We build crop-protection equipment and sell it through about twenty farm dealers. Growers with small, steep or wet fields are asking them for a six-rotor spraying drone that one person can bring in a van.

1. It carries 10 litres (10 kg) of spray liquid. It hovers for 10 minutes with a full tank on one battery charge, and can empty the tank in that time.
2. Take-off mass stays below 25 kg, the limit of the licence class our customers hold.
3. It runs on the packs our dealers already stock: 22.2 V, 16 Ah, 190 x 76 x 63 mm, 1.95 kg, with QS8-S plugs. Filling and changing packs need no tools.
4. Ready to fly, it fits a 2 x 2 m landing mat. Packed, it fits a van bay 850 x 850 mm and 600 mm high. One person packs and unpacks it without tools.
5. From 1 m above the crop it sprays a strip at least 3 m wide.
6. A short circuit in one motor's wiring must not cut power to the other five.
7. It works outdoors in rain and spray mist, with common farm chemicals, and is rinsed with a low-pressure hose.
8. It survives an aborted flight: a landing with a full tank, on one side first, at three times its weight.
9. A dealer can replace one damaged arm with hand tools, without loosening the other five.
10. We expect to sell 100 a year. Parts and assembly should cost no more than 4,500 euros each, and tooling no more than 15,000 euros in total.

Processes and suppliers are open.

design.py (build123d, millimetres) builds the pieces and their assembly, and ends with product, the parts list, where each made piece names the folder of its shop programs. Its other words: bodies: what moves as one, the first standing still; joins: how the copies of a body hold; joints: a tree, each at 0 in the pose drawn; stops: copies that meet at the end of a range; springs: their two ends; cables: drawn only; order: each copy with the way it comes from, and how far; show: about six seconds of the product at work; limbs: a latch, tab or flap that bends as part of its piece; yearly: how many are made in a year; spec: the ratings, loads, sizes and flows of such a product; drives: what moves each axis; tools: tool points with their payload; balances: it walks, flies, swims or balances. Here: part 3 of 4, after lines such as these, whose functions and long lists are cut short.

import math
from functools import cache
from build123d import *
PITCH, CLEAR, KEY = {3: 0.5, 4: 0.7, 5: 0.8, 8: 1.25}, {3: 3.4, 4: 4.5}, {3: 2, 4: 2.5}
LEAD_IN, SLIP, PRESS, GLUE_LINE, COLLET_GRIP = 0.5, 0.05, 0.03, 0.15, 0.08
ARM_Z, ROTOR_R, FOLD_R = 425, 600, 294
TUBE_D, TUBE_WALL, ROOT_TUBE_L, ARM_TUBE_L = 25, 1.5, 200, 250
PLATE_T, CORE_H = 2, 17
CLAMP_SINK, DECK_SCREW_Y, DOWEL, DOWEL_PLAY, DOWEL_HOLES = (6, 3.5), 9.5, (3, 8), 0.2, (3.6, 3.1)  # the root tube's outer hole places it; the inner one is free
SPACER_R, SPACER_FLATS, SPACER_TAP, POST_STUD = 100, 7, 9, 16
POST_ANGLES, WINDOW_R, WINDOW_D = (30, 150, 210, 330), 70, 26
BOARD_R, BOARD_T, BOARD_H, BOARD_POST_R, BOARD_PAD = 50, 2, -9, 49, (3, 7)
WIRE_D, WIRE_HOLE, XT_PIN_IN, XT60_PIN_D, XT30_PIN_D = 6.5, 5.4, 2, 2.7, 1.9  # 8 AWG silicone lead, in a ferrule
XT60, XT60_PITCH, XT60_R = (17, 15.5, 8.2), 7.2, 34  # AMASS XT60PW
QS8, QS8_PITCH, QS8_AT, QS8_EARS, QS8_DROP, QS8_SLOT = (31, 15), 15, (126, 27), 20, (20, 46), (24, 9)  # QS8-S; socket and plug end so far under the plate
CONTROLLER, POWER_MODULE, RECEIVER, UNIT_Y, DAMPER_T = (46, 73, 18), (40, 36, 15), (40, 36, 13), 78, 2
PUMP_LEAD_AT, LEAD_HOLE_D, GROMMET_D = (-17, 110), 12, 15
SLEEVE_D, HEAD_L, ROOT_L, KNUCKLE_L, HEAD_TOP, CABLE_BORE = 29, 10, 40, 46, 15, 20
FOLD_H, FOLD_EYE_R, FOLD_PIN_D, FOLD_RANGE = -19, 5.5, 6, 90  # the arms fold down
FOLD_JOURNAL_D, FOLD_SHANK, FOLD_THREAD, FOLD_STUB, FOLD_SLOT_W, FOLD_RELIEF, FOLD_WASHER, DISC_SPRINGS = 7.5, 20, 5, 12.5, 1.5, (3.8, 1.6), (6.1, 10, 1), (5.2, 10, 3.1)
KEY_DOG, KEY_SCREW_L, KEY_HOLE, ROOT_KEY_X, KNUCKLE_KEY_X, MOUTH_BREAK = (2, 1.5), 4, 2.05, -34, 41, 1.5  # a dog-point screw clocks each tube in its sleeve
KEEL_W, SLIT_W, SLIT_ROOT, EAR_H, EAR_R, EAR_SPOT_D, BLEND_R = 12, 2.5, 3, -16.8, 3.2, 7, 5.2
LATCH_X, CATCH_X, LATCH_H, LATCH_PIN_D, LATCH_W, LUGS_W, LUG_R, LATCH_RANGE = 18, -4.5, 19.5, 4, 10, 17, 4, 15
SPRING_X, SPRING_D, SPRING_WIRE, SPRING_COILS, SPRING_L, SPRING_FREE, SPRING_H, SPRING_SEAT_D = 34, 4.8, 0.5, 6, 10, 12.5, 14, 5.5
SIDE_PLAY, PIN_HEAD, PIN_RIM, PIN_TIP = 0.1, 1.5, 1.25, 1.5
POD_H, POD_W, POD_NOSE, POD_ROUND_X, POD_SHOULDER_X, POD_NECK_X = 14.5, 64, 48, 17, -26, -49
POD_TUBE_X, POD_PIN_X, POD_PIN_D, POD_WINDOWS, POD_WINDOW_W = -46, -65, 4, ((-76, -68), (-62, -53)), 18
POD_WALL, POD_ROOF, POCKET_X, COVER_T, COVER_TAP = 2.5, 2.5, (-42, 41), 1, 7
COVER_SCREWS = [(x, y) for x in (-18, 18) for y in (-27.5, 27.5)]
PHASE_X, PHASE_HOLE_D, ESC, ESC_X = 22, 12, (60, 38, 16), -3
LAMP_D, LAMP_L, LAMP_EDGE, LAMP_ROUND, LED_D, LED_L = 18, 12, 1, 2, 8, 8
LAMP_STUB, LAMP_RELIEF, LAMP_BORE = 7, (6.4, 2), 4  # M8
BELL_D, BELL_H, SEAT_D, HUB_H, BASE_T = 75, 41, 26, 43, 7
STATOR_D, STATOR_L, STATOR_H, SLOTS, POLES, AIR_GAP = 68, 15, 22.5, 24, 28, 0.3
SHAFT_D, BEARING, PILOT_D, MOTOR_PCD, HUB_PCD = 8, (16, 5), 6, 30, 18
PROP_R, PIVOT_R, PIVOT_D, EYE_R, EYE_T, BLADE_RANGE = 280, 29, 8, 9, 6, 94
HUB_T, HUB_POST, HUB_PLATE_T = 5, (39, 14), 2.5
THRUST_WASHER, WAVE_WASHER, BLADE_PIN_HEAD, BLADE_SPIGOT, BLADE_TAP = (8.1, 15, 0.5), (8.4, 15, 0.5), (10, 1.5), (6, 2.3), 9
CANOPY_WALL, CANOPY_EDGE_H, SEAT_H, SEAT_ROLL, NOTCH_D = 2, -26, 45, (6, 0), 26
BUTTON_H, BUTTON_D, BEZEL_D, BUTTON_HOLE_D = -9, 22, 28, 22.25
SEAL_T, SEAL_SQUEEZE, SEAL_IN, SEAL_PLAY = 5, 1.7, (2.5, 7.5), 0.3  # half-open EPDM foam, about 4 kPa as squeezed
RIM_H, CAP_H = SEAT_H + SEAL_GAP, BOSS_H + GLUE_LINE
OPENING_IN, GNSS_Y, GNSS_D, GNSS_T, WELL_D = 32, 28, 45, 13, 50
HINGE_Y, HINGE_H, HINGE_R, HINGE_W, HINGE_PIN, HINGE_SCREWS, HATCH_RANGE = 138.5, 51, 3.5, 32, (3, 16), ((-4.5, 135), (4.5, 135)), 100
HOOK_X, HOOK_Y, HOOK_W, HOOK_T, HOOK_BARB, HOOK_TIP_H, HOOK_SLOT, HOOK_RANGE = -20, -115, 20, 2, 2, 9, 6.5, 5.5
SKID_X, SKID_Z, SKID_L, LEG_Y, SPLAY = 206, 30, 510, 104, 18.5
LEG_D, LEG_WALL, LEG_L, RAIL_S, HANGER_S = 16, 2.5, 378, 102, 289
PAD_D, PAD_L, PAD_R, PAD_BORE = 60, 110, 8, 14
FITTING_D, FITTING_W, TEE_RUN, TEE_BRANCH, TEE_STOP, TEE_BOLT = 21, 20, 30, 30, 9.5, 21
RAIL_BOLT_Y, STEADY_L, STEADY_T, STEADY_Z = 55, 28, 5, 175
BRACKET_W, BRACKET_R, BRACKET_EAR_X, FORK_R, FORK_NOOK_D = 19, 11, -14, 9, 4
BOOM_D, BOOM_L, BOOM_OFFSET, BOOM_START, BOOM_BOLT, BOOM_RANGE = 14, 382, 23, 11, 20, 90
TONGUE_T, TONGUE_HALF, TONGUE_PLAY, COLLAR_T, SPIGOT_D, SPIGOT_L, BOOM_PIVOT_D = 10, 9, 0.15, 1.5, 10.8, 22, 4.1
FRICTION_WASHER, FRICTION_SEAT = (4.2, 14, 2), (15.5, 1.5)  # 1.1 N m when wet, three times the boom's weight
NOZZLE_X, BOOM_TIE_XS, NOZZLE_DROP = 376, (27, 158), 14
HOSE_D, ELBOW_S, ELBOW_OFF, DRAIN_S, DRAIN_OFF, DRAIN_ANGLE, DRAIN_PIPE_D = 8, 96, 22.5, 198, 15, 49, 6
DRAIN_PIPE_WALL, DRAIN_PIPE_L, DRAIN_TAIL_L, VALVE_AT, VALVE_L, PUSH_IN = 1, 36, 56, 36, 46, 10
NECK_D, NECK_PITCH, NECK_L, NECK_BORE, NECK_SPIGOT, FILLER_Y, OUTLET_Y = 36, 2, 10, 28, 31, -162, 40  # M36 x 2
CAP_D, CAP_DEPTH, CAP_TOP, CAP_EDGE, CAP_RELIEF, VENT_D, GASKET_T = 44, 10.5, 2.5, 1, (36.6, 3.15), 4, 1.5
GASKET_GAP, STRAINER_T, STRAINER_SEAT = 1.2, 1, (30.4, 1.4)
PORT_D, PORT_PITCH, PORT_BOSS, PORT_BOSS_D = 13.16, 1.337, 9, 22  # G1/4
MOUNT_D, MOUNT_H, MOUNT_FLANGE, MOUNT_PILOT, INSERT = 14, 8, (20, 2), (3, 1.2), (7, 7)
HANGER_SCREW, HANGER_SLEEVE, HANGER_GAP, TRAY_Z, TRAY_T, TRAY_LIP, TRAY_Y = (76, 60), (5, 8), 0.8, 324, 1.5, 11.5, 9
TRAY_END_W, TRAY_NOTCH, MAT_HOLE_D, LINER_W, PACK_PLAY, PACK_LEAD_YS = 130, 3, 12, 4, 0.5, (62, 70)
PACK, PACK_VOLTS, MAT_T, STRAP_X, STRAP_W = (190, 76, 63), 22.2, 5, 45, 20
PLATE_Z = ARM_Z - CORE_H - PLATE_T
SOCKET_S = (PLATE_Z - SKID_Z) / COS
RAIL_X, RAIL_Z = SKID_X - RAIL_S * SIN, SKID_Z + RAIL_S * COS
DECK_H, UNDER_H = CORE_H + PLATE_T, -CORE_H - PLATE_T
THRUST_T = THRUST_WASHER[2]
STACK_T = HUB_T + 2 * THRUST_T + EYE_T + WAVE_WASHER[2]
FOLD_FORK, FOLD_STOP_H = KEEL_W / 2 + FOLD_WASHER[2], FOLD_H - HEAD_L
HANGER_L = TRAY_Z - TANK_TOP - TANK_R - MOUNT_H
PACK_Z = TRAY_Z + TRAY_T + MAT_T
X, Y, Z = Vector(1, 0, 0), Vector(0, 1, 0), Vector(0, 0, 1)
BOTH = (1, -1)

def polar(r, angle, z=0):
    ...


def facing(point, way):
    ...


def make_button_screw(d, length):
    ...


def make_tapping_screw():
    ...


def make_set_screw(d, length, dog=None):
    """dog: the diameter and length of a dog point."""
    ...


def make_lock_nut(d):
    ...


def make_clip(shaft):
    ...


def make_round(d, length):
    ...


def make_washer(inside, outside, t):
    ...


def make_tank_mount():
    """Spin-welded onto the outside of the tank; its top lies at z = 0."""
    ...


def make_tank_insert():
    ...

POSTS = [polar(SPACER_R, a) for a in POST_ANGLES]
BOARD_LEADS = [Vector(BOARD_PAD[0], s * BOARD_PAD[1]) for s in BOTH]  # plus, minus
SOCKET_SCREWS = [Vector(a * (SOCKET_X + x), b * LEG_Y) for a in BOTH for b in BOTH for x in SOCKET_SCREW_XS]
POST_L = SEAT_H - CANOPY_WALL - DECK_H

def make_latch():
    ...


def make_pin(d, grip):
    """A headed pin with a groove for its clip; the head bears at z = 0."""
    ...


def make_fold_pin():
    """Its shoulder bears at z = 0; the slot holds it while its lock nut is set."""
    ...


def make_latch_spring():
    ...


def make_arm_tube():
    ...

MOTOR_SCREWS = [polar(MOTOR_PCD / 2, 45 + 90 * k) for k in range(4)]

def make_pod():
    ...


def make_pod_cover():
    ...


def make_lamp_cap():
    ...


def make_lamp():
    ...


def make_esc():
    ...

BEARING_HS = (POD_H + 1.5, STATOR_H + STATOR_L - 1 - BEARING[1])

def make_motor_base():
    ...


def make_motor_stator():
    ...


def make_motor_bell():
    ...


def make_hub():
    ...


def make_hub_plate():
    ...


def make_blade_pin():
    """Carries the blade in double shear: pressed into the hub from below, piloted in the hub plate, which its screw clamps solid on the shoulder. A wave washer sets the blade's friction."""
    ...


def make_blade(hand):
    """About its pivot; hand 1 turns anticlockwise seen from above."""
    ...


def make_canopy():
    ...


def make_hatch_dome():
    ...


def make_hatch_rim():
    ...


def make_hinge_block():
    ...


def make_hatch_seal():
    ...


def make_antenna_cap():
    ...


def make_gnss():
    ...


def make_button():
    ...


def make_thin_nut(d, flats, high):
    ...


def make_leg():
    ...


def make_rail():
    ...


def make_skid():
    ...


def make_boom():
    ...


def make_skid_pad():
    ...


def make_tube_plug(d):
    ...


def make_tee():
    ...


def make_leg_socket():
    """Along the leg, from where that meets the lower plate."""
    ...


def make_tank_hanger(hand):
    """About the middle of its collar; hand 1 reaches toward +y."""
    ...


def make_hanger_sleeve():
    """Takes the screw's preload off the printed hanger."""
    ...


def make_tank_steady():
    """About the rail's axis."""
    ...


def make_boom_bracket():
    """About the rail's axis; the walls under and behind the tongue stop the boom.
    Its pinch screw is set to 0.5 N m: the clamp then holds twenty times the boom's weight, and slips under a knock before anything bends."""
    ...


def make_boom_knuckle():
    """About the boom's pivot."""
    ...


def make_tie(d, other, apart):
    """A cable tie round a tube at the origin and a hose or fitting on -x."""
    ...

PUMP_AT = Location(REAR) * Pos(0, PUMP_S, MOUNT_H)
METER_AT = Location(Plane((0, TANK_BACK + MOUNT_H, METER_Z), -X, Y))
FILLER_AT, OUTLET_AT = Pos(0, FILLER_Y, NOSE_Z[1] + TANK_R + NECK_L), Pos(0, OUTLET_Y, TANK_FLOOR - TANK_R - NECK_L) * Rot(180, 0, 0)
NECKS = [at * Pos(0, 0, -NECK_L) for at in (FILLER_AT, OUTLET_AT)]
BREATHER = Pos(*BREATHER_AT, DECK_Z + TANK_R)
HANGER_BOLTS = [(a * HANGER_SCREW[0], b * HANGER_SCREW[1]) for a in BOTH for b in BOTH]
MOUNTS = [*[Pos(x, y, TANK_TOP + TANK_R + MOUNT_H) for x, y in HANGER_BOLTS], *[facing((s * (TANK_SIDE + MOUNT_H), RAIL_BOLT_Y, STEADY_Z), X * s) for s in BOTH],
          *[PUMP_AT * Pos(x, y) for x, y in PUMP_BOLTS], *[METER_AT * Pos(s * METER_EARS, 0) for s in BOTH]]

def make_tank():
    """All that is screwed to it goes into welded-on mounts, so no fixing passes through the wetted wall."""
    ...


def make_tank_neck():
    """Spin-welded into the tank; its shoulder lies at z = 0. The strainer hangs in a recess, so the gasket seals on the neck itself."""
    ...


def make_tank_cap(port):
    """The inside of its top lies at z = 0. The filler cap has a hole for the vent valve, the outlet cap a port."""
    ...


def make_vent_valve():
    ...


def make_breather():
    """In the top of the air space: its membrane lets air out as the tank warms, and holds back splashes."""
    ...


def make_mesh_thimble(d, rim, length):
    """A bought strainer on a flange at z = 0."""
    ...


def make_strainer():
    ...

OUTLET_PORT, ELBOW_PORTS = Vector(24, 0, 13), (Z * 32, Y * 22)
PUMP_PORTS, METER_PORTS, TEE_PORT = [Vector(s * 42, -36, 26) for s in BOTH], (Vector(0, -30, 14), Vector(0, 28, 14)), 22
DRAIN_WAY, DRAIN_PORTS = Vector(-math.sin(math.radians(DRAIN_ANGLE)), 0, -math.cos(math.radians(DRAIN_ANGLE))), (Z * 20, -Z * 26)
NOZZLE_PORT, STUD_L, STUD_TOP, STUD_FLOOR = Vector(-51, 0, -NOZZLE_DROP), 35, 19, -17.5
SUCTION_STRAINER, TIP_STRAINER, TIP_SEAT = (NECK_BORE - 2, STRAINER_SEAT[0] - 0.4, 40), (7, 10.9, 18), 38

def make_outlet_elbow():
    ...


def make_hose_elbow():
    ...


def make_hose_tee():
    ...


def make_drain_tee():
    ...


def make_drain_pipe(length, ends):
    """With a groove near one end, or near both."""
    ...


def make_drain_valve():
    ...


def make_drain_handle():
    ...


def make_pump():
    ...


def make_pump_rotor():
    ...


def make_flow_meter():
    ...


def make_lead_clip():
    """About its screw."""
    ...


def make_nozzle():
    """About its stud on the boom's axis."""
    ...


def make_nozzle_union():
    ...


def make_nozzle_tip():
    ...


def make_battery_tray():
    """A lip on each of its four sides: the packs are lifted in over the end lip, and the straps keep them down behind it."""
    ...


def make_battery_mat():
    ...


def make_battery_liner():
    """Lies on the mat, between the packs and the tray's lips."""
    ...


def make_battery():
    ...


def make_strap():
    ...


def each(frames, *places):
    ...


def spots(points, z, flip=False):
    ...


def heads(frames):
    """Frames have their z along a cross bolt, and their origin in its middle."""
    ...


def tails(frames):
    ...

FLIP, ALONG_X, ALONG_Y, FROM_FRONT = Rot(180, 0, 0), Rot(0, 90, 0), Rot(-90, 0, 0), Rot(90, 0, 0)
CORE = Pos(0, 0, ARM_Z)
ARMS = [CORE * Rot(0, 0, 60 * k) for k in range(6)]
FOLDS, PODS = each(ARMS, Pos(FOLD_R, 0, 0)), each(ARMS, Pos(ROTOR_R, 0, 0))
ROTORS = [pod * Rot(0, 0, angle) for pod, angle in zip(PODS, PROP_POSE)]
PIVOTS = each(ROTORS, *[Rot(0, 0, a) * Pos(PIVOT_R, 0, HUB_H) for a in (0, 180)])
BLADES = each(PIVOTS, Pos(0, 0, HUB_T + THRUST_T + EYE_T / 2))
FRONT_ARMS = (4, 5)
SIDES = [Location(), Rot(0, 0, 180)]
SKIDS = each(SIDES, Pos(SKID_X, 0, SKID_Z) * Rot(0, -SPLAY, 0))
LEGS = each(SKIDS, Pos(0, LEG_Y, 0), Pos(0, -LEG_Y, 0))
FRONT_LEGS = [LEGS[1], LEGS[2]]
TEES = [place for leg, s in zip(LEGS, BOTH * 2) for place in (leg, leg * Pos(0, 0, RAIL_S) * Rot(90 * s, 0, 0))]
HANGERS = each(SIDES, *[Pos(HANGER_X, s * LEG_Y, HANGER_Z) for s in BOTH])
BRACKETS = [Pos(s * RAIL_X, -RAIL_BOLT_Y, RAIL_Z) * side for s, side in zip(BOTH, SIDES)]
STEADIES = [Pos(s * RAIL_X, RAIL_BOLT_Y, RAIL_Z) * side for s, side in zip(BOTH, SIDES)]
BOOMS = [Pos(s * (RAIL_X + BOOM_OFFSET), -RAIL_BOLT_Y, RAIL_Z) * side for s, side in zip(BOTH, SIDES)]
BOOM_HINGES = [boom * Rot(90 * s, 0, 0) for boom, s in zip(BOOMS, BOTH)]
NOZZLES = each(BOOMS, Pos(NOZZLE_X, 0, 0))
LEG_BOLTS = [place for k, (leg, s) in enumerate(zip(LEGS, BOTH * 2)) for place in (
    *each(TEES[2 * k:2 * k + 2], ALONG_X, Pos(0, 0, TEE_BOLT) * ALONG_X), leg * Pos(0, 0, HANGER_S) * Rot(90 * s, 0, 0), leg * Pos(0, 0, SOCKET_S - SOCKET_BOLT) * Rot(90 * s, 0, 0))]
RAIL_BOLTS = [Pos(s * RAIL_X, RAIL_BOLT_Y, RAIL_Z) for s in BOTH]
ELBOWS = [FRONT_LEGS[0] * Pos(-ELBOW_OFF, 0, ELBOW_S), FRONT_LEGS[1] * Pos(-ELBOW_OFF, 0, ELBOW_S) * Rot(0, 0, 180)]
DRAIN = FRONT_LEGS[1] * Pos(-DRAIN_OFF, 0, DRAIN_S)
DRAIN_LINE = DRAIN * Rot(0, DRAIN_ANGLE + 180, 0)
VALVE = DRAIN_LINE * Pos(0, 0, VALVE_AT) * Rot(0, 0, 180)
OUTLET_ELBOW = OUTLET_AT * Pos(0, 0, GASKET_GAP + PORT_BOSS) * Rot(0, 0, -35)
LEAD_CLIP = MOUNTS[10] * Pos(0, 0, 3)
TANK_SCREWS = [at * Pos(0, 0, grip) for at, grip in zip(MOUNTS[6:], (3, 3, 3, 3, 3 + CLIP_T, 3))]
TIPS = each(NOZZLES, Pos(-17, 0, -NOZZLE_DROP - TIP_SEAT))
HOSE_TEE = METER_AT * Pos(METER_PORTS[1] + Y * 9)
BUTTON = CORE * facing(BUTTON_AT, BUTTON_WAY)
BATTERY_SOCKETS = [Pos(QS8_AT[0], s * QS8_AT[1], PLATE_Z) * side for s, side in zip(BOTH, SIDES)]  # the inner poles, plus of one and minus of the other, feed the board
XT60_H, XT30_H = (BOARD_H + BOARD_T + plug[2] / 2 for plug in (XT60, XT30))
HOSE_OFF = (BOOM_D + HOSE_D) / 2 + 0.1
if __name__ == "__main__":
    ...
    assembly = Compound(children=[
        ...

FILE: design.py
        *[p * make_fold_pin() for p in each(FOLDS, Pos(0, -FOLD_FORK, FOLD_H) * FROM_FRONT)],  # Fold pin
        *[p * make_washer(*FOLD_WASHER) for p in each(FOLDS, *[facing((0, s * KEEL_W / 2, FOLD_H), Y * s) for s in BOTH])],  # Fold washer
        *[p * make_washer(*DISC_SPRINGS) for p in each(FOLDS, Pos(0, SLEEVE_D / 2, FOLD_H) * ALONG_Y)],  # Fold disc springs
        *[p * make_lock_nut(FOLD_THREAD) for p in each(FOLDS, Pos(0, SLEEVE_D / 2 + DISC_SPRINGS[2], FOLD_H) * ALONG_Y)],  # Fold nut
        *[p * make_latch() for p in FOLDS],  # Latch
        *[p * make_pin(LATCH_PIN_D, LUGS_W) for p in each(FOLDS, *[Pos(x, -LUGS_W / 2, LATCH_H) * FROM_FRONT for x in (CATCH_X, LATCH_X)])],  # Latch pin
        *[p * make_clip(LATCH_PIN_D) for p in each(FOLDS, *[Pos(x, LUGS_W / 2 + SIDE_PLAY + SLIP, LATCH_H) * ALONG_Y * Rot(0, 0, 90) for x in (CATCH_X, LATCH_X)])],  # Latch clip
        *[p * make_latch_spring() for p in each(FOLDS, Pos(SPRING_X, 0, SPRING_H))],  # Latch spring
        *[p * make_arm_tube() for p in each(FOLDS, Pos(HEAD_L, 0, 0) * ALONG_X)],  # Arm tube
        *[p * make_pod() for p in PODS],  # Pod
        *[p * make_pin(POD_PIN_D, 2 * POD_H) for p in each(PODS, Pos(POD_PIN_X, 0, POD_H))],  # Pod pin
        *[p * make_clip(POD_PIN_D) for p in each(PODS, Pos(POD_PIN_X, 0, -POD_H - SIDE_PLAY - SLIP) * FLIP)],  # Pod clip
        *[p * make_pod_cover() for p in each(PODS, Pos(0, 0, -POD_H - COVER_T))],  # Pod cover
        *[p * make_button_screw(3, 6) for p in each(PODS, *spots(COVER_SCREWS, -POD_H - COVER_T, True))],  # Cover screw
        *[p * make_esc() for p in each(PODS, Pos(ESC_X, 0, -POD_H))],  # Speed controller
        *[PODS[k] * Pos(POD_NOSE, 0, 0) * ALONG_X * make_lamp_cap() for k in FRONT_ARMS],  # Lamp cap
        *[PODS[k] * Pos(POD_NOSE + LAMP_L - LED_L, 0, 0) * ALONG_X * make_lamp() for k in FRONT_ARMS],  # Lamp
        *[p * make_set_screw(8, 6) for p in each(PODS[:4], Pos(POD_NOSE, 0, 0) * ALONG_X)],  # Blanking screw
        *[p * make_motor_base() for p in PODS],  # Motor base
        *[p * make_motor_stator() for p in PODS],  # Motor stator
        *[p * make_washer(SHAFT_D, *BEARING) for p in each(PODS, *[Pos(0, 0, h) for h in BEARING_HS])],  # Motor bearing
        *[p * make_motor_bell() for p in ROTORS],  # Motor bell
        *[p * make_button_screw(4, 10) for p in each(PODS, *spots(MOTOR_SCREWS, POD_H - POD_ROOF, True))],  # Motor screw, thread lock
        *[p * make_hub() for p in each(ROTORS, Pos(0, 0, HUB_H))],  # Hub
        *[p * make_hub_plate() for p in each(ROTORS, Pos(0, 0, HUB_H + STACK_T))],  # Hub plate
        *[p * make_blade_pin() for p in PIVOTS],  # Blade pin
        *[p * make_button_screw(3, 20) for p in each(ROTORS, *[Pos(s * HUB_PCD / 2, 0, HUB_H + STACK_T + HUB_PLATE_T) for s in BOTH])],  # Hub screw, thread lock
        *[p * make_button_screw(4, 8) for p in each(PIVOTS, Pos(0, 0, STACK_T + HUB_PLATE_T))],  # Blade screw, thread lock
        *[p * make_washer(*THRUST_WASHER) for p in each(PIVOTS, Pos(0, 0, HUB_T), Pos(0, 0, HUB_T + THRUST_T + EYE_T))],  # Blade washer
        *[p * make_washer(*WAVE_WASHER) for p in each(PIVOTS, Pos(0, 0, STACK_T - WAVE_WASHER[2]))],  # Blade wave washer
        *[p * make_blade(-1) for k, p in enumerate(BLADES) if k // 2 % 2 == 0],  # Blade CW
        *[p * make_blade(1) for k, p in enumerate(BLADES) if k // 2 % 2 == 1],  # Blade CCW

        CORE * make_canopy(),  # Canopy-1
        *[p * make_button_screw(3, 8) for p in spots(POSTS, ARM_Z + SEAT_H)],  # Canopy screw
        BUTTON * make_button(),  # Arming button-1
        BUTTON * Pos(0, 0, -CANOPY_WALL - 3) * make_thin_nut(BUTTON_D, 25, 3),  # Button nut-1
        CORE * Pos(0, 0, SEAT_H - SEAL_SQUEEZE / 2) * make_hatch_seal(),  # Hatch seal-1
        CORE * make_hinge_block(),  # Hinge block-1
        *[p * make_tapping_screw() for p in spots(HINGE_SCREWS, ARM_Z + SEAT_H - CANOPY_WALL, True)],  # Hinge screw
        *[CORE * facing((s * (HINGE_W / 2 - 7), HINGE_Y, HINGE_H), X * s) * make_round(*HINGE_PIN) for s in BOTH],  # Hinge pin
        CORE * make_hatch_rim(),  # Hatch rim-1
        CORE * make_hatch_dome(),  # Hatch dome-1
        CORE * Pos(0, 0, CAP_H) * make_antenna_cap(),  # Antenna cap-1
        CORE * Pos(0, GNSS_Y, CAP_H - GNSS_T) * make_gnss(),  # GNSS receiver-1

        *[p * make_leg() for p in each(LEGS, Pos(0, 0, TEE_STOP))],  # Leg
        *[p * make_leg_socket() for p in each(LEGS, Pos(0, 0, SOCKET_S))],  # Leg socket
        *[p * make_button_screw(4, 8) for p in spots(SOCKET_SCREWS, PLATE_Z + PLATE_T)],  # Leg socket screw, thread lock
        *[p * make_tee() for p in TEES],  # Tee
        *[p * make_rail() for p in each(SIDES, Pos(RAIL_X, TEE_STOP - LEG_Y, RAIL_Z) * ALONG_Y)],  # Rail
        *[p * make_skid() for p in each(SKIDS, Pos(0, -SKID_L / 2, 0) * ALONG_Y)],  # Skid
        *[p * make_skid_pad() for p in each(SKIDS, *[facing(Y * s * (SKID_L / 2 - PAD_L), Y * s) for s in BOTH])],  # Skid pad
        *[p * make_tube_plug(LEG_D) for p in each(SKIDS, *[facing(Y * s * SKID_L / 2, Y * s) for s in BOTH])],  # Skid plug
        *[p * make_button_screw(3, 25) for p in heads(LEG_BOLTS + RAIL_BOLTS)],  # Leg bolt
        *[p * make_lock_nut(3) for p in tails(LEG_BOLTS + RAIL_BOLTS)],  # Leg nut
        *[p * make_tank_hanger(-1) for p in HANGERS[0::2]],  # Tank hanger left hand
        *[p * make_tank_hanger(1) for p in HANGERS[1::2]],  # Tank hanger right hand
        *[p * make_tank_steady() for p in STEADIES],  # Tank steady

        *[p * make_boom_bracket() for p in BRACKETS],  # Boom bracket
        *[p * make_boom_knuckle() for p in BOOM_HINGES],  # Boom knuckle
        *[p * make_washer(*FRICTION_WASHER) for p in each(BOOM_HINGES, *[facing(Z * s * (TONGUE_T / 2 - FRICTION_SEAT[1]), Z * s) for s in BOTH])],  # Friction washer
        *[p * make_button_screw(4, 25) for p in each(BOOM_HINGES, Pos(0, 0, BRACKET_W / 2))],  # Boom pivot screw
        *[p * make_lock_nut(4) for p in each(BOOM_HINGES, Pos(0, 0, -BRACKET_W / 2) * FLIP)],  # Boom pivot nut
        *[p * make_boom() for p in each(BOOMS, Pos(BOOM_START, 0, 0) * ALONG_X)],  # Boom
        *[p * make_button_screw(3, 20) for p in each(BOOM_HINGES, Pos(BOOM_BOLT, 0, BOOM_D / 2))],  # Boom bolt
        *[p * make_lock_nut(3) for p in each(BOOM_HINGES, Pos(BOOM_BOLT, 0, -BOOM_D / 2) * FLIP)],  # Boom nut
        *[p * make_tube_plug(BOOM_D) for p in each(BOOMS, Pos(BOOM_START + BOOM_L, 0, 0) * ALONG_X)],  # Boom plug
        *[p * make_tie(BOOM_D, HOSE_D + 0.4, HOSE_OFF) for p in [boom * Location(Plane(X * x, Z - Y * s, X)) for boom, s in zip(BOOMS, BOTH) for x in BOOM_TIE_XS]],  # Boom tie
        *[p * make_nozzle() for p in NOZZLES],  # Nozzle body
        *[p * make_nozzle_union() for p in NOZZLES],  # Nozzle union
        *[p * make_nozzle_tip() for p in TIPS],  # Nozzle tip
        *[p * make_mesh_thimble(*TIP_STRAINER) for p in each(TIPS, Pos(0, 0, STRAINER_T) * FLIP)],  # Tip strainer
        *[p * make_round(4, -STUD_L) for p in each(NOZZLES, Pos(0, 0, STUD_TOP))],  # Nozzle stud
        *[p * make_lock_nut(4) for p in each(NOZZLES, Pos(0, 0, BOOM_D / 2))],  # Nozzle nut

        Location() * make_tank(),  # Tank-1
        *[p * make_tank_neck() for p in NECKS],  # Tank neck
        *[p * make_tank_mount() for p in MOUNTS],  # Tank mount
        *[p * make_tank_insert() for p in MOUNTS],  # Tank insert
        BREATHER * make_breather(),  # Breather-1
        *[p * make_hanger_sleeve() for p in spots(HANGER_BOLTS, TRAY_Z - HANGER_L)],  # Hanger sleeve
        *[p * make_button_screw(4, 25) for p in spots(HANGER_BOLTS, TRAY_Z + TRAY_T)],  # Hanger screw
        *[p * make_button_screw(4, 10) for p in each(MOUNTS[4:6], Pos(0, 0, STEADY_T))],  # Steady screw
        *[p * make_button_screw(4, 8) for p in TANK_SCREWS],  # Tank screw
        FILLER_AT * Pos(0, 0, -STRAINER_SEAT[1]) * make_strainer(),  # Strainer-1
        OUTLET_AT * Pos(0, 0, -STRAINER_SEAT[1]) * make_mesh_thimble(*SUCTION_STRAINER),  # Suction strainer-1
        *[p * make_washer(NECK_BORE, NECK_D, GASKET_T) for p in each((FILLER_AT, OUTLET_AT), Pos(0, 0, GASKET_GAP - GASKET_T))],  # Cap gasket
        FILLER_AT * Pos(0, 0, GASKET_GAP) * make_tank_cap(False),  # Filler cap-1
        FILLER_AT * Pos(0, 0, GASKET_GAP) * make_vent_valve(),  # Vent valve-1
        OUTLET_AT * Pos(0, 0, GASKET_GAP) * make_tank_cap(True),  # Outlet cap-1
        OUTLET_ELBOW * make_outlet_elbow(),  # Outlet elbow-1
        PUMP_AT * make_pump(),  # Pump-1
        PUMP_AT * make_pump_rotor(),  # Pump rotor-1
        METER_AT * make_flow_meter(),  # Flow meter-1
        LEAD_CLIP * make_lead_clip(),  # Lead clip-1
        HOSE_TEE * make_hose_tee(),  # Hose tee-1
        *[p * make_hose_elbow() for p in ELBOWS],  # Hose elbow
        *[p * make_tie(LEG_D, 12, ELBOW_OFF) for p in each(FRONT_LEGS, Pos(0, 0, ELBOW_S + 25))],  # Elbow tie
        DRAIN * make_drain_tee(),  # Drain tee-1
        *[FRONT_LEGS[1] * Pos(0, 0, DRAIN_S + s) * make_tie(LEG_D, 14, DRAIN_OFF) for s in (-20, 10)],  # Drain tie
        DRAIN_LINE * Pos(0, 0, VALVE_AT + PUSH_IN - DRAIN_PIPE_L) * make_drain_pipe(DRAIN_PIPE_L, 2),  # Drain pipe-1
        VALVE * make_drain_valve(),  # Drain valve-1
        VALVE * make_drain_handle(),  # Drain handle-1
        VALVE * Pos(0, 0, VALVE_L - PUSH_IN) * make_drain_pipe(DRAIN_TAIL_L, 1),  # Drain tail-1

        Pos(0, TRAY_Y, TRAY_Z) * make_battery_tray(),  # Battery tray-1
        Pos(0, TRAY_Y, TRAY_Z + TRAY_T) * make_battery_mat(),  # Battery mat-1
        Pos(0, TRAY_Y, PACK_Z) * make_battery_liner(),  # Battery liner-1
        *[Pos(0, TRAY_Y + s * (PACK[1] / 2 + PACK_PLAY), PACK_Z) * make_battery() for s in BOTH],  # Battery
        *[Pos(s * STRAP_X, TRAY_Y, TRAY_Z) * make_strap() for s in BOTH],  # Battery strap
    ])


# ---------------------------------------------------------------- product

def of(name, *numbers):
    return [f"{name}-{n}" for n in numbers]


def first(name, count):
    return of(name, *range(1, count + 1))


def share(name, k, count=1):
    """The copies of the k-th arm, side or rotor."""
    return of(name, *range(k * count + 1, (k + 1) * count + 1))


def spot(frame, *point):
    return (frame * Pos(*point)).position


def aim(frame, way):
    return spot(frame, way) - frame.position


def made(material, finish, **more):
    return {"material": material, "finish": finish, **more}


def bought(name, finish, grams, **more):
    return {"bought": name, "finish": finish, "grams": grams, **more}


def thread(male, d, pitch, start, end):
    return {"male": male, "d": d, "pitch": pitch, "from": Vector(start), "to": Vector(end)}


def put(copies, way=Z, travel=60, **more):
    return {"put": copies, "from": way, "travel": travel, **more}


def screwed(copies, frames, travel=45):
    """Screws or nuts, each from its own +z; those that point one way go in together."""
    ways = {}
    for copy, frame in zip(copies, frames):
        ways.setdefault(tuple(round(v, 6) + 0.0 for v in aim(frame, Z)), []).append(copy)
    return [put(names, way, travel) for way, names in ways.items()]


def group(name, *steps):
    return {"group": name, "steps": list(steps)}


def lead(d, finish, *runs):
    """A cable or hose along the corners of its runs (body, frame, corners), bent to 3.6 diameters or as wide as the corners allow."""
    corners = [(body, spot(frame, Vector(p))) for body, frame, points in runs for p in points]
    legs = [b[1] - a[1] for a, b in zip(corners, corners[1:])]
    wish = [0, *(3.6 * d * math.tan(math.radians(a.get_angle(b)) / 2) for a, b in zip(legs, legs[1:])), 0]
    fits = [min(1, leg.length / (a + b + 1e-9)) for leg, a, b in zip(legs, wish, wish[1:])]
    through = [[*corners[0], legs[0].normalized()]]
    for k, (body, corner) in enumerate(corners[1:], 1):
        back = wish[k] * min(fits[k - 1:k + 1])
        for way, s in zip((leg.normalized() for leg in legs[k - 1:k + 1]), (-1, 1)):
            if (corner + way * s * back - through[-1][1]).length > 1:
                through.append([body, corner + way * s * back, way])
    return {"d": d, "finish": finish, "through": through}


ALU, SHEET, INOX, CARBON = "aluminium 6061-T6", "aluminium 5052-H32", "stainless steel 303", "carbon fibre laminate"
BLUE, NAVY, BLACK, WHITE = "#1487c8 anodised aluminium", "#12329a paint", "#17171a anodised aluminium", "#f2f3f7 plastic"
DARK, MILKY, STEEL, YELLOW = "#1a1a1d plastic", "#dfe2e4 plastic", "stainless steel", "#e8b416 plastic"
MOTOR = "T-Motor P series brushless outrunner motor, 170 rpm/V, 48 V 1600 W, stator 68 x 15, sensorless"
PUMP = "brushless motor with diaphragm pump head, built-in 3.5 bar bypass valve and driver, 48 V 60 W, 5 L/min"
NOZZLE, ANTENNA, VALVE_UNIT = "anti-drip nozzle body with 8 mm push-in union, 100 mesh tip strainer and 110-015 fan tip", "2.4 GHz bulkhead antenna", "6 mm push-in ball valve"
MOUNT = "HDPE spin-weld boss 20 x 8 with moulded-in brass insert M4"
CAP_THREAD = thread(False, NECK_D, NECK_PITCH, -Z * CAP_DEPTH, -Z * CAP_RELIEF[1])

MADE = {
    "Lower plate": made(ALU, BLACK), "Upper plate": made(CARBON, DARK), "Controller bridge": made(CARBON, DARK), "Root saddle": made(ALU, BLACK),
    "Root clamp": made(ALU, BLACK, threads=[thread(False, 3, 0.5, (0, s * DECK_SCREW_Y, CORE_H), (0, s * DECK_SCREW_Y, TUBE_D / 2 - 3)) for s in BOTH]),
    **{name: made(ALU, "aluminium", threads=[thread(False, 3, 0.5, Z * length, Z * (length - SPACER_TAP)), thread(False, 3, 0.5, (0, 0, 0), Z * SPACER_TAP)])
       for name, length in (("Spacer", 2 * CORE_H), ("Canopy post", POST_L))},
    "Distribution board": made("FR4", "#14401e plastic"), "Controller damper": made("foam", "black foam"), "Unit damper": made("foam", "black foam"),
    "Root tube": made(CARBON, DARK), "Arm tube": made(CARBON, DARK), "Fold root": made(ALU, BLACK), "Fold knuckle": made(ALU, BLACK), "Latch": made("aluminium 7075-T6", BLACK),
    "Fold pin": made(INOX, STEEL, threads=[thread(True, FOLD_THREAD, PITCH[FOLD_THREAD], -Z * (FOLD_SHANK + FOLD_RELIEF[1]), -Z * (FOLD_SHANK + FOLD_STUB))]),
    "Pod pin": made(INOX, "blackened steel"), "Latch pin": made(INOX, STEEL), "Latch spring": made("stainless steel 304", STEEL),
    "Pod": made(ALU, BLACK, threads=[thread(False, 8, 1.25, X * POD_NOSE, X * POCKET_X[1])]), "Pod cover": made(SHEET, BLACK),
    "Lamp cap": made(ALU, "#b8232b anodised aluminium", threads=[thread(True, 8, 1.25, -Z * LAMP_RELIEF[1], -Z * LAMP_STUB)]),
    "Hub": made("aluminium 7075-T6", BLACK), "Hub plate": made("aluminium 7075-T6", BLACK), "Blade pin": made(INOX, STEEL), "Hanger sleeve": made(ALU, "aluminium"),
    "Canopy": made("ASA", WHITE), "Hatch dome": made("ASA", WHITE), "Hatch rim": made("PA12", NAVY), "Antenna cap": made("PA12", NAVY),
    "Hinge block": made("PA12", WHITE), "Hatch seal": made("foam", "#d8dade foam", grade="soft half-open EPDM foam, 4 kPa at a third of squeeze"),
    "Leg": made("aluminium 7075-T6", BLUE), "Rail": made(ALU, BLUE), "Skid": made(ALU, BLUE), "Boom": made(ALU, BLUE), "Leg socket": made(ALU, BLACK), "Boom knuckle": made(ALU, BLACK),
    "Tee": made("PA12", DARK), "Tank hanger left hand": made("PA12", DARK), "Tank hanger right hand": made("PA12", DARK), "Tank steady": made("PA12", DARK),
    "Boom bracket": made(ALU, BLACK), "Skid pad": made("foam", "#26272b foam"),
    "Tank": made("HDPE", MILKY), "Tank neck": made("HDPE", MILKY, threads=[thread(True, NECK_D, NECK_PITCH, Z * NECK_L, (0, 0, 0))]),
    "Strainer": made("PA12", WHITE), "Cap gasket": made("rubber EPDM", "black rubber"),
    "Filler cap": made("HDPE", "#d6dbcb plastic", threads=[CAP_THREAD]), "Outlet cap": made("HDPE", MILKY, threads=[CAP_THREAD, thread(False, PORT_D, PORT_PITCH, Z * PORT_BOSS, (0, 0, 0))]),
    "Drain pipe": made("stainless steel 316", STEEL), "Drain tail": made("stainless steel 316", STEEL),
    "Battery tray": made(SHEET, BLACK), "Battery mat": made("foam", "black foam"), "Friction washer": made("rubber EPDM", "black rubber"), "Battery liner": made("foam", "black foam")}

# Machine screws that have no lock nut go in with medium thread lock. As that cracks ASA, the canopy's screws have a nylon patch instead, and the hinge's tapping screws go in dry.
STANDARD = {
    "Clamp screw, thread lock": "ISO4762 M3x35", "Upper plate screw, thread lock": "ISO7380 M3x8", "Saddle dowel": "ISO2338 3x8", "Post stud, thread lock": "ISO4026 M3x16",
    "Clinch nut": "CLINCH M3", "Spacer screw": "ISO7380 M3x8", "Board standoff": "STANDOFF M3x10", "Board screw": "ISO7380 M3x8",
    "Battery socket screw": "ISO7380 M3x6", "Antenna nut": "ISO4035 M6x0.75", "Pinch screw, thread lock": "ISO7380 M3x12", "Fold nut": "ISO7040 M5", "Latch clip": "DIN6799 3.2",
    "Pod clip": "DIN6799 3.2", "Cover screw": "ISO7380 M3x6", "Blanking screw": "ISO4026 M8x6", "Motor screw, thread lock": "ISO7380 M4x10",
    "Hub screw, thread lock": "ISO7380 M3x20", "Blade screw, thread lock": "ISO7380 M4x8", "Canopy screw": "ISO7380 M3x8", "Hinge screw": "TAPPING 2.9x9.5", "Hinge pin": "ISO2338 3x16", "Bridge screw": "ISO7380 M3x6",
    "Leg socket screw, thread lock": "ISO7380 M4x8", "Leg bolt": "ISO7380 M3x25", "Leg nut": "ISO10511 M3", "Boom pivot screw": "ISO7380 M4x25",
    "Boom pivot nut": "ISO10511 M4", "Boom bolt": "ISO7380 M3x20", "Boom nut": "ISO10511 M3", "Nozzle stud": "ROD M4x35", "Nozzle nut": "ISO10511 M4",
    "Hanger screw": "ISO7380 M4x25", "Steady screw": "ISO7380 M4x10", "Tank screw": "ISO7380 M4x8"}
BLACK_SCREWS = ("Hub screw, thread lock", "Blade screw, thread lock", "Blanking screw")

UNITS_BOUGHT = {
    "Motor socket": bought("AMASS XT60PW-F socket, 60 A", YELLOW, 5), "Motor plug": bought("AMASS XT60-M plug, 60 A", YELLOW, 4),
    "Auxiliary plug": bought("AMASS XT30PW socket with plug, 30 A", YELLOW, 3),
    "Battery socket": bought("QS8-S keyed socket with panel flange, 110 A lasting, 300 A peak", DARK, 26, threads=[thread(False, 3, 0.5, X * s * QS8_EARS, X * s * QS8_EARS - Z * 5) for s in BOTH]),
    "Battery plug": bought("QS8-S keyed anti-spark plug, 110 A lasting, 300 A peak", DARK, 22),
    "Key screw, thread lock": bought("set screw with dog point ISO 4028 M3x4, stainless", "blackened steel", 0.15, threads=[thread(True, 3, 0.5, (0, 0, 0), Z * (KEY_DOG[1] - KEY_SCREW_L))]),
    "Fold washer": bought("bronze thrust washer 6 x 10 x 1", "bronze", 0.5, material="phosphor bronze"),
    "Fold disc springs": bought("disc springs 10 x 5.2 x 0.5, stainless, two nests of three, 1000 N as fitted", STEEL, 1.3),
    "Flight controller": bought("agricultural flight controller with IMU, barometer and safety switch input, sealed plugs, IP65, 5 V 5 W", "#2b2d33 anodised aluminium", 87),
    "Power module": bought("potted power module, IP65, 12 to 60 V in, 5 V 3 A out", "#2b2d33 anodised aluminium", 38), "Receiver": bought("potted 2.4 GHz radio receiver, IP65, 5 V", DARK, 17),
    "Antenna": bought(ANTENNA, DARK, 14, threads=[thread(True, 6, 0.75, (0, 0, 0), Z * 7)]), "Antenna whip": bought(ANTENNA, STEEL, 3),
    "Grommet": bought("rubber grommet 12 x 15 x 2", "black rubber", 1, material="rubber EPDM"),
    "Speed controller": bought("potted brushless speed controller, 12S 60 A, with lamp output", "#2b2d33 anodised aluminium", 74),
    "Lamp": bought("sealed LED indicator 8 mm, 5 V", "#e9d9c8 plastic", 1),
    "Motor base": bought(MOTOR, BLACK, 55, threads=[thread(False, 4, 0.7, p + Z * POD_H, p + Z * (POD_H + 8)) for p in MOTOR_SCREWS]),
    "Motor stator": bought(MOTOR, "copper", 190), "Motor bearing": bought(MOTOR, "steel", 4),
    "Motor bell": bought(MOTOR, "#14161f anodised aluminium", 122, threads=[thread(False, 3, 0.5, (s * HUB_PCD / 2, 0, HUB_H), (s * HUB_PCD / 2, 0, HUB_H - 6)) for s in BOTH]),
    "Blade wave washer": bought("light wave spring washer 8.4 x 15, stainless, 1.3 free, 100 N as fitted", STEEL, 0.25),
    "Blade washer": bought("PTFE thrust washer 8 x 15 x 0.5", DARK, 0.15, material="PTFE"),
    "Blade CW": bought("T-Motor carbon folding propeller blade 22 x 7, CW", "#24272f plastic", 28), "Blade CCW": bought("T-Motor carbon folding propeller blade 22 x 7, CCW", "#24272f plastic", 28),
    "Arming button": bought("22 mm stainless push button, IP67, 24 V 3 A", "chrome", 22, threads=[thread(True, BUTTON_D, 1, (0, 0, 0), -Z * 14)]),
    "Button nut": bought("panel nut M22 x 1", STEEL, 4, threads=[thread(False, BUTTON_D, 1, (0, 0, 0), Z * 3)]),
    "GNSS receiver": bought("GNSS receiver with compass, 5 V", DARK, 30),
    "Skid plug": bought("rubber plug for tube 16 x 1.5", "black rubber", 1, material="rubber EPDM"), "Boom plug": bought("rubber plug for tube 14 x 1.5", "black rubber", 1, material="rubber EPDM"),
    **{name: bought("cable tie 3.6 x 150", DARK, 0.5, material="PA6") for name in ("Boom tie", "Elbow tie", "Drain tie")},
    "Nozzle body": bought(NOZZLE, DARK, 42, threads=[thread(False, 4, 0.7, -Z * BOOM_D / 2, Z * STUD_FLOOR)]),
    "Nozzle union": bought(NOZZLE, STEEL, 8), "Nozzle tip": bought(NOZZLE, "#2f8f4e plastic", 1),
    "Tip strainer": bought(NOZZLE, "#2f8f4e plastic", 1), "Suction strainer": bought("thimble strainer 26 x 40, 80 mesh stainless", STEEL, 4),
    "Tank mount": bought(MOUNT, MILKY, 1.2, material="HDPE"),
    "Tank insert": bought(MOUNT, "brass", 1.6, material="brass C360", threads=[thread(False, 4, 0.7, (0, 0, 0), -Z * INSERT[1])]),
    "Breather": bought("snap-in membrane breather 12 mm, passes air both ways", DARK, 1.5, material="PP"),
    "Outlet elbow": bought("push-in elbow G1/4 to 8 mm with sealing ring", DARK, 16, threads=[thread(True, PORT_D, PORT_PITCH, (0, 0, 0), -Z * 8)]),
    "Pump": bought(PUMP, DARK, 280), "Pump rotor": bought(PUMP, "steel", 58), "Flow meter": bought("turbine flow meter 0.3 to 6 L/min, Hall sensor, 5 V", WHITE, 35),
    "Hose tee": bought("push-in stem tee 8 mm", DARK, 9), "Hose elbow": bought("push-in elbow 8 mm, nickel plated", STEEL, 18), "Drain tee": bought("push-in Y branch 8 to 6 mm", DARK, 10),
    "Vent valve": bought("snap-in duckbill valve 4 mm, lets air in", "#d6dbcb rubber", 0.2, material="silicone"), "Lead clip": bought("nylon P-clip 7 mm", DARK, 1, material="PA6"),
    "Drain valve": bought(VALVE_UNIT, DARK, 14), "Drain handle": bought(VALVE_UNIT, DARK, 3),
    "Battery": bought("lithium polymer battery 22.2 V 16 Ah 15C, 6 cells, with protection and thermistor", "#30343c plastic", 1950),
    "Battery strap": bought("hook and loop strap 20 x 550", "#b3261e fabric", 10, material="fabric")}


def blade_copies(k):
    return share("Blade CCW" if k % 2 else "Blade CW", k // 2, 2)


def motor_copies(k):
    return [*share("Motor base", k), *share("Motor stator", k), *share("Motor bearing", k, 2), *share("Motor bell", k)]


def nose_copies(k):
    return share("Lamp cap", k - 4) + share("Lamp", k - 4) if k in FRONT_ARMS else share("Blanking screw", k)


BODIES, JOINTS, STOPS, JOINS, SPRINGS, DRIVES, CABLES, ARM_GROUPS, SIDE_GROUPS = {"frame": ["Lower plate-1"]}, [], [], [], [], [], [], [], []
RED, COAL, GREY, HOSE = "#b3261e rubber", "black rubber", "#55585e rubber", "#dde3e8 plastic"
UNIT_H, LAY_R, LAY_RUN, LAY_STEPS = DECK_H + DAMPER_T + 8, 7.2, (FOLD_R + 46, ROTOR_R + POD_PIN_X - 15), 19


def arm_lead(d, finish, k, angle, *start):
    """From the core to the k-th speed controller."""
    at = lambda x, turn: (x, *tuple(polar(LAY_R, angle + turn))[:2])
    twist = [at(LAY_RUN[0] + (LAY_RUN[1] - LAY_RUN[0]) * i / LAY_STEPS, 60 * i) for i in range(LAY_STEPS + 1)]
    beside_pin = [at(ROTOR_R + POD_PIN_X + x, 90) for x in (-5, 5)]
    return lead(d, finish, *start, ("frame", ARMS[k], [at(160, 0), at(FOLD_R - 40, 0)]), (f"arm {k + 1}", ARMS[k], [*twist, *beside_pin, at(ROTOR_R + ESC_X - ESC[0] / 2, 35)]))


for k, (arm, fold, pod) in enumerate(zip(ARMS, FOLDS, PODS)):
    n, out, side = k + 1, aim(arm, X), aim(arm, Y)
    root, knuckle, latch, root_tube, arm_tube, hub = (f"{name}-{n}" for name in ("Fold root", "Fold knuckle", "Latch", "Root tube", "Arm tube", "Hub"))
    pins, clips, pinch, keys = share("Latch pin", k, 2), share("Latch clip", k, 2), share("Pinch screw, thread lock", k, 4), share("Key screw, thread lock", k, 2)
    BODIES[f"arm {n}"] = [knuckle, pins[1], clips[1], keys[1], *pinch[2:], *motor_copies(k)[:-1], *nose_copies(k), *share("Cover screw", k, 4), *share("Motor screw, thread lock", k, 4),
                          *(f"{name}-{n}" for name in ("Latch spring", "Arm tube", "Pod", "Pod pin", "Pod clip", "Pod cover", "Speed controller"))]
    BODIES[f"latch {n}"] = [latch]
    BODIES[f"rotor {n}"] = [f"Motor bell-{n}", hub, f"Hub plate-{n}", *share("Hub screw, thread lock", k, 2), *share("Blade washer", k, 4),
                            *(copy for name in ("Blade pin", "Blade wave washer", "Blade screw, thread lock") for copy in share(name, k, 2))]
    JOINTS += [{"name": f"fold {n}", "type": "hinge", "on": "frame", "moves": f"arm {n}", "at": spot(fold, 0, 0, FOLD_H), "axis": side, "range": [0, FOLD_RANGE], "holds_by": [latch, pins[0]],
                "after": {f"latch {n}": LATCH_RANGE, **({f"boom {k // 3 + 1}": BOOM_RANGE} if k % 3 == 0 else {})}},
               {"name": f"latch {n}", "type": "hinge", "on": f"arm {n}", "moves": f"latch {n}", "at": spot(fold, LATCH_X, 0, LATCH_H), "axis": side, "range": [0, LATCH_RANGE]},
               {"name": f"rotor {n}", "type": "hinge", "on": f"arm {n}", "moves": f"rotor {n}", "at": spot(pod, 0, 0, BELL_H), "axis": Z}]
    STOPS += [*({"joint": f"fold {n}", "at": at, "between": [knuckle, root]} for at in (0, FOLD_RANGE)),
              *({"joint": f"latch {n}", "at": at, "between": [latch, other]} for at, other in ((0, pins[0]), (LATCH_RANGE, knuckle)))]
    for j, blade in enumerate(blade_copies(k)):
        name = f"blade {n}{'ab'[j]}"
        BODIES[name] = [blade]
        JOINTS.append({"name": name, "type": "hinge", "on": f"rotor {n}", "moves": name, "at": BLADES[2 * k + j].position, "axis": Z, "range": [-BLADE_RANGE, BLADE_RANGE],
                       "holds_by": [f"Blade washer-{4 * k + 2 * j + 2}", blade]})
        STOPS += [{"joint": name, "at": s * BLADE_RANGE, "between": [blade, hub]} for s in BOTH]
    DRIVES.append({"joint": f"rotor {n}", "by": [f"Motor stator-{n}", f"Motor bell-{n}"], "rated": 1.3, "peak": 2, "speed": 38400})
    SPRINGS.append({"copy": f"Latch spring-{n}", "from": [f"arm {n}", spot(fold, SPRING_X, 0, SPRING_H)], "to": [f"latch {n}", spot(fold, SPRING_X, 0, SPRING_H + SPRING_L)]})
    JOINS += [*([root_tube, clamp, "clamp"] for clamp in share("Root saddle", k, 2) + share("Root clamp", k, 2)), [root_tube, root, "clamp"], [arm_tube, knuckle, "clamp"], [arm_tube, f"Pod-{n}", "glue"],
              [f"Speed controller-{n}", f"Pod cover-{n}", "glue"], [f"Motor socket-{n}", "Distribution board-1", "solder"],
              [f"Motor plug-{n}", f"Motor socket-{n}", "press"],  # held by its sprung contacts, and pulled by hand
              *([dowel, saddle, "press"] for dowel, saddle in zip(share("Saddle dowel", k, 2), share("Root saddle", k, 2))), *([pin, hub, "press"] for pin in share("Blade pin", k, 2)),
              [f"Pod clip-{n}", f"Pod pin-{n}", "snap"], *([clip, pin, "snap"] for clip, pin in zip(clips, pins)), *([[*nose_copies(k), "glue"]] if k in FRONT_ARMS else [])]
    ARM_GROUPS += [
        group(f"cover {n}", put([f"Pod cover-{n}"]), put([f"Speed controller-{n}"])),
        group(f"hub {n}", put([hub]), put(share("Blade pin", k, 2), -Z, 20)),
        *(group(f"saddle {2 * k + i}", put([f"Root saddle-{2 * k + i}"]), put([f"Saddle dowel-{2 * k + i}"], -Z, 15)) for i in (1, 2)),
        group(f"root {n}", put([root]), put([root_tube], -out), put(keys[:1], Z, 10), put(pinch[:2], -side, 20), put(pins[:1], -side, 30), put(clips[:1], Z, 10)),
        group(f"arm {n}", put([f"Pod-{n}"]), put(motor_copies(k)), put(share("Motor screw, thread lock", k, 4), -Z), put([f"@cover {n}"], -Z), put(share("Cover screw", k, 4), -Z, 15),
              *(put([copy], out, 20) for copy in nose_copies(k)), put([arm_tube], -out), put([f"Pod pin-{n}"]), put([f"Pod clip-{n}"], -out, 10), put([knuckle], -out), put(keys[1:], Z, 10),
              put(pinch[2:], -side, 20), put([f"@root {n}"], -out, 30), put(share("Fold washer", k, 2), -Z, 15), put([f"Fold pin-{n}"], -side, 50),
              put([f"Fold disc springs-{n}"], side, 15), put([f"Fold nut-{n}"], side, 15),
              put([f"Latch spring-{n}"], Z, 20), put([latch], Z, 25), put(pins[1:], -side, 30), put(clips[1:], Z, 10))]
    esc_x, esc_h, wall = ESC_X - ESC[0] / 2 + 3, ESC[2] - POD_H, math.copysign(CONTROLLER[0] / 2, out.X)
    CABLES += [arm_lead(4, finish, k, 270 + 38 * s, ("frame", arm, [(XT60_R + 29, s * XT60_PITCH / 2, XT60_H)])) for s, finish in zip(BOTH, (RED, COAL))]
    CABLES.append(arm_lead(2.5, GREY, k, 270, ("frame", CORE, [(wall, 28 * out.Y, UNIT_H), *([(1.7 * wall, 28 * out.Y, UNIT_H)] if k % 3 else [])]),
                           ("frame", arm, [(WINDOW_R + 2, 0, UNIT_H), (WINDOW_R + 2, 0, 1), (110, 0, 1)])))
    # Phase and lamp leads run the length of the speed controller, so the cover swings down far enough to unplug them and reach the motor's screws.
    CABLES += [lead(2.5, COAL, (f"arm {n}", pod, [(esc_x, y, esc_h), (esc_x + 6, y, esc_h + 2.5), (PHASE_X + 1, y, esc_h + 2.5), (PHASE_X + 1, y, STATOR_H)])) for y in (-3.2, 0, 3.2)]
    if k in FRONT_ARMS:
        CABLES += [lead(1.2, finish, (f"arm {n}", pod, [(esc_x, 6.5 * s, esc_h), (esc_x + 6, 6.5 * s, esc_h + 2), (PHASE_X + 8, 6.5 * s, esc_h + 2), (POCKET_X[1] - 3, 0.7 * s, 0),
                                                        (POD_NOSE + LAMP_L - LED_L, 0.7 * s, 0)])) for s, finish in zip(BOTH, (RED, COAL))]

for j, s in enumerate(BOTH):
    n, up, legs = j + 1, aim(SKIDS[j], Z), share("Leg", j, 2)
    tees, bolts = share("Tee", j, 4), [*range(12 * j, 12 * j + 12), 24 + j]
    bolt_frames, ends = [(LEG_BOLTS + RAIL_BOLTS)[i] for i in bolts], [Y * s, -Y * s]
    nozzle = [f"{name}-{n}" for name in ("Nozzle body", "Nozzle union", "Tip strainer", "Nozzle tip")]
    BODIES[f"boom {n}"] = [*nozzle, *share("Friction washer", j, 2), *share("Boom tie", j, 2), *(f"{name}-{n}" for name in ("Boom knuckle", "Boom", "Boom bolt", "Boom nut", "Boom plug", "Nozzle stud", "Nozzle nut"))]
    JOINTS.append({"name": f"boom {n}", "type": "hinge", "on": "frame", "moves": f"boom {n}", "at": BOOMS[j].position, "axis": -Y * s, "range": [0, BOOM_RANGE],
                   "holds_by": [f"Friction washer-{2 * j + 1}", f"Boom bracket-{n}"]})
    STOPS += [{"joint": f"boom {n}", "at": at, "between": [f"Boom knuckle-{n}", f"Boom bracket-{n}"]} for at in (0, BOOM_RANGE)]
    JOINS += [*([copy, f"Skid-{n}", "press"] for copy in share("Skid pad", j, 2) + share("Skid plug", j, 2)), [f"Boom plug-{n}", f"Boom-{n}", "press"], *([tie, f"Boom-{n}", "tie"] for tie in share("Boom tie", j, 2)),
              [f"Elbow tie-{n}", f"Leg-{j + 2}", "tie"], [f"Elbow tie-{n}", f"Hose elbow-{n}", "tie"], [f"Rail-{n}", f"Boom bracket-{n}", "clamp"]]
    SIDE_GROUPS += [
        group(f"boom {n}", put([f"Boom-{n}"]), put([f"Boom knuckle-{n}"], -X * s), put([f"Boom bolt-{n}"], -Y), put([f"Boom nut-{n}"], Y, 15), put([f"Boom plug-{n}"], X * s, 15),
              put(nozzle, -Z, 20), put([f"Nozzle stud-{n}"]), put([f"Nozzle nut-{n}"], Z, 20), *(put([copy], way, 10) for copy, way in zip(share("Friction washer", j, 2), ends[::-1]))),
        group(f"side {n}", put([f"Rail-{n}"]), put([f"Tank steady-{n}"], Y, 70), put([f"Boom bracket-{n}"], -Y, 70), put([f"Pinch screw, thread lock-{24 + n}"], Z, 20),
              *(put([tee], way, 40) for tee, way in zip(tees[1::2], ends)),
              put(legs, up, 130), put(of("Tank hanger left hand", n) + of("Tank hanger right hand", n), up, 130), put(share("Leg socket", j, 2), up, 45), put(tees[0::2], -up, 40),
              put([f"Skid-{n}"], Y, 420), *(put([copy], way, 140) for name in ("Skid pad", "Skid plug") for copy, way in zip(share(name, j, 2), ends)),
              *screwed(of("Leg bolt", *(i + 1 for i in bolts)), heads(bolt_frames), 28), *screwed(of("Leg nut", *(i + 1 for i in bolts)), tails(bolt_frames), 8),
              put([f"@boom {n}"], X * s, 30), put([f"Boom pivot screw-{n}"], -Y, 30), put([f"Boom pivot nut-{n}"], Y, 15))]
    leg, right = FRONT_LEGS[j], Location()
    feed = [("frame", HOSE_TEE, [-X * s * (TEE_PORT - PUSH_IN)]), ("frame", right, [(s * 98, HOSE_TEE.position.Y, HOSE_TEE.position.Z), (s * 118, 104, 225), (s * 134, 55, 222), (s * 134, -48, 262)]),
            ("frame", leg, [(-DRAIN_OFF, 0, DRAIN_S + 56)])]
    down = ("frame", leg, [(-DRAIN_OFF, 0, DRAIN_S - 40), (-ELBOW_OFF, 0, ELBOW_S + 40), (-ELBOW_OFF, 0, ELBOW_S + ELBOW_PORTS[0].Z - PUSH_IN)])
    CABLES += [lead(HOSE_D, HOSE, *feed, ("frame", DRAIN, [DRAIN_PORTS[0] - Z * PUSH_IN])), lead(HOSE_D, HOSE, ("frame", DRAIN, [DRAIN_PORTS[1] + Z * PUSH_IN]), down)] if j else [lead(HOSE_D, HOSE, *feed, down)]
    beside = (s * HOSE_OFF / math.sqrt(2), -HOSE_OFF / math.sqrt(2))
    CABLES.append(lead(HOSE_D, HOSE, ("frame", ELBOWS[j], [Y * (ELBOW_PORTS[1].Y - PUSH_IN), Y * 30]), ("frame", right, [(s * 156, -28, 104), (s * 186, -28, 104)]),
                       (f"boom {n}", BOOMS[j], [(BOOM_START + 1, *beside), (NOZZLE_X - 150, *beside), (NOZZLE_X - 80, 0, -NOZZLE_DROP), NOZZLE_PORT + X * (NOZZLE_X + PUSH_IN)])))

BODIES["hatch"] = ["Hatch rim-1", "Hatch dome-1", "Antenna cap-1", "GNSS receiver-1", "Hatch seal-1", *first("Hinge pin", 2)]
BODIES["pump rotor"], BODIES["drain handle"] = ["Pump rotor-1"], ["Drain handle-1"]
JOINTS += [{"name": "hatch", "type": "hinge", "on": "frame", "moves": "hatch", "at": spot(CORE, 0, HINGE_Y, HINGE_H), "axis": -X, "range": [0, HATCH_RANGE],
            "holds_by": ["Hatch rim-1", "Upper plate-1"], "after": {"hatch hook": HOOK_RANGE}},
           {"name": "pump", "type": "hinge", "on": "frame", "moves": "pump rotor", "at": spot(PUMP_AT, 0, 20, 26.5), "axis": aim(PUMP_AT, Y)},
           {"name": "drain", "type": "hinge", "on": "frame", "moves": "drain handle", "at": spot(VALVE, 0, 0, 22), "axis": aim(VALVE, X), "range": [0, 90], "holds_by": ["Drain handle-1", "Drain valve-1"]}]
STOPS += [{"joint": "hatch", "at": 0, "between": ["Hatch seal-1", "Canopy-1"]},
          {"joint": "hatch", "at": HATCH_RANGE, "between": ["Hatch rim-1", "Hinge block-1"]}]  # the check cord comes taut just before these meet, and takes the load
LIMBS = [{"name": "hatch hook", "of": "Hatch rim-1", "box": [[HOOK_X - HOOK_W, HOOK_Y - 5, HOOK_TIP_H - 1], [HOOK_X + HOOK_W, HOOK_Y + 8, RIM_H - 1]],
          "at": spot(CORE, HOOK_X, HOOK_Y + HOOK_T / 2, RIM_H - 1), "axis": X, "range": [0, HOOK_RANGE]}]
DRIVES.append({"joint": "pump", "by": ["Pump-1", "Pump rotor-1"], "rated": 0.15, "peak": 0.3, "speed": 18000})

JOINS += [*([copy, "Lower plate-1", "press"] for copy in first("Clinch nut", 24) + first("Board standoff", 4)), ["Grommet-1", "Lower plate-1", "snap"],
          *([copy, "Upper plate-1", "glue"] for copy in first("Clinch nut", 28)[24:]), *([copy, "Upper plate-1", "snap"] for copy in of("Grommet", 2, 3)),
          *([copy, "Distribution board-1", "solder"] for copy in first("Auxiliary plug", 2)),
          *([f"Battery plug-{n}", f"Battery socket-{n}", "press"] for n in (1, 2)),  # held by their sprung contacts, and pulled by hand
          *(["Controller damper-1", copy, "glue"] for copy in ("Flight controller-1", "Controller bridge-1")),
          *([damper, copy, "glue"] for damper, unit in zip(first("Unit damper", 2), ["Power module-1", "Receiver-1"]) for copy in (unit, "Upper plate-1")),
          *([copy, "Hatch rim-1", "glue"] for copy in ("Hatch dome-1", "Hatch seal-1", *first("Hinge pin", 2))),
          ["Antenna cap-1", "Hatch dome-1", "glue"], ["GNSS receiver-1", "Antenna cap-1", "glue"],
          *([copy, "Tank-1", "weld"] for copy in first("Tank neck", 2) + first("Tank mount", len(MOUNTS))), ["Vent valve-1", "Filler cap-1", "snap"],
          ["Breather-1", "Tank-1", "snap"],
          ["Hose tee-1", "Flow meter-1", "press"],  # its stem is held by the collet of the push-in port
          *([tie, copy, "tie"] for tie in first("Drain tie", 2) for copy in ("Leg-3", "Drain tee-1")),
          ["Drain pipe-1", "Drain tee-1", "snap"], ["Drain pipe-1", "Drain valve-1", "snap"], ["Drain tail-1", "Drain valve-1", "snap"],  # the ports' collets catch in the grooves
          ["Battery mat-1", "Battery tray-1", "glue"], ["Battery liner-1", "Battery mat-1", "glue"],
          *([strap, copy, "tie"] for strap in first("Battery strap", 2) for copy in ("Battery tray-1", *first("Battery", 2)))]

# The series link runs close above the two feeds all the way and turns over their pads, so the main current encloses almost no area under the compass.
FEED_H, LINK_H, LANE = 3.5, 10.5, [(88, 29), (34, 20), (15, 8.7)]
link, lying = [], BOARD_H + BOARD_T + WIRE_D / 2
for s, socket, pad, finish in zip(BOTH, BATTERY_SOCKETS, BOARD_LEADS, (RED, COAL)):
    inner, outer, y, lane = QS8_AT[0] - QS8_PITCH / 2, QS8_AT[0] + QS8_PITCH / 2, s * QS8_AT[1], [(x, s * y) for x, y in LANE]
    CABLES.append(lead(WIRE_D, finish, ("frame", CORE, [(inner, y, -CORE_H), (inner, y, FEED_H), (*lane[0], FEED_H), (*lane[1], FEED_H), (*lane[2], lying), (pad.X, pad.Y, lying)])))
    link += [(outer, y, -CORE_H), (outer, y, LINK_H), (*lane[0], LINK_H), (*lane[1], LINK_H), (8, s * 14, FEED_H + 0.5)][::s]
    for pole, colour in ((-1, RED), (1, COAL)):  # the pack's own leads
        top = spot(socket, pole * QS8_PITCH / 2, 0, -QS8_DROP[1])
        end_y, low = TRAY_Y + s * PACK_LEAD_YS[pole * s > 0], top.Z - 22
        CABLES.append(lead(WIRE_D, colour, ("frame", Location(), [top, (top.X, top.Y, low), (top.X, end_y, low + 4), (PACK[0] / 2, end_y, low + 12)])))
CABLES.append(lead(WIRE_D, COAL, ("frame", CORE, link)))
lead_x, lead_y = PUMP_LEAD_AT
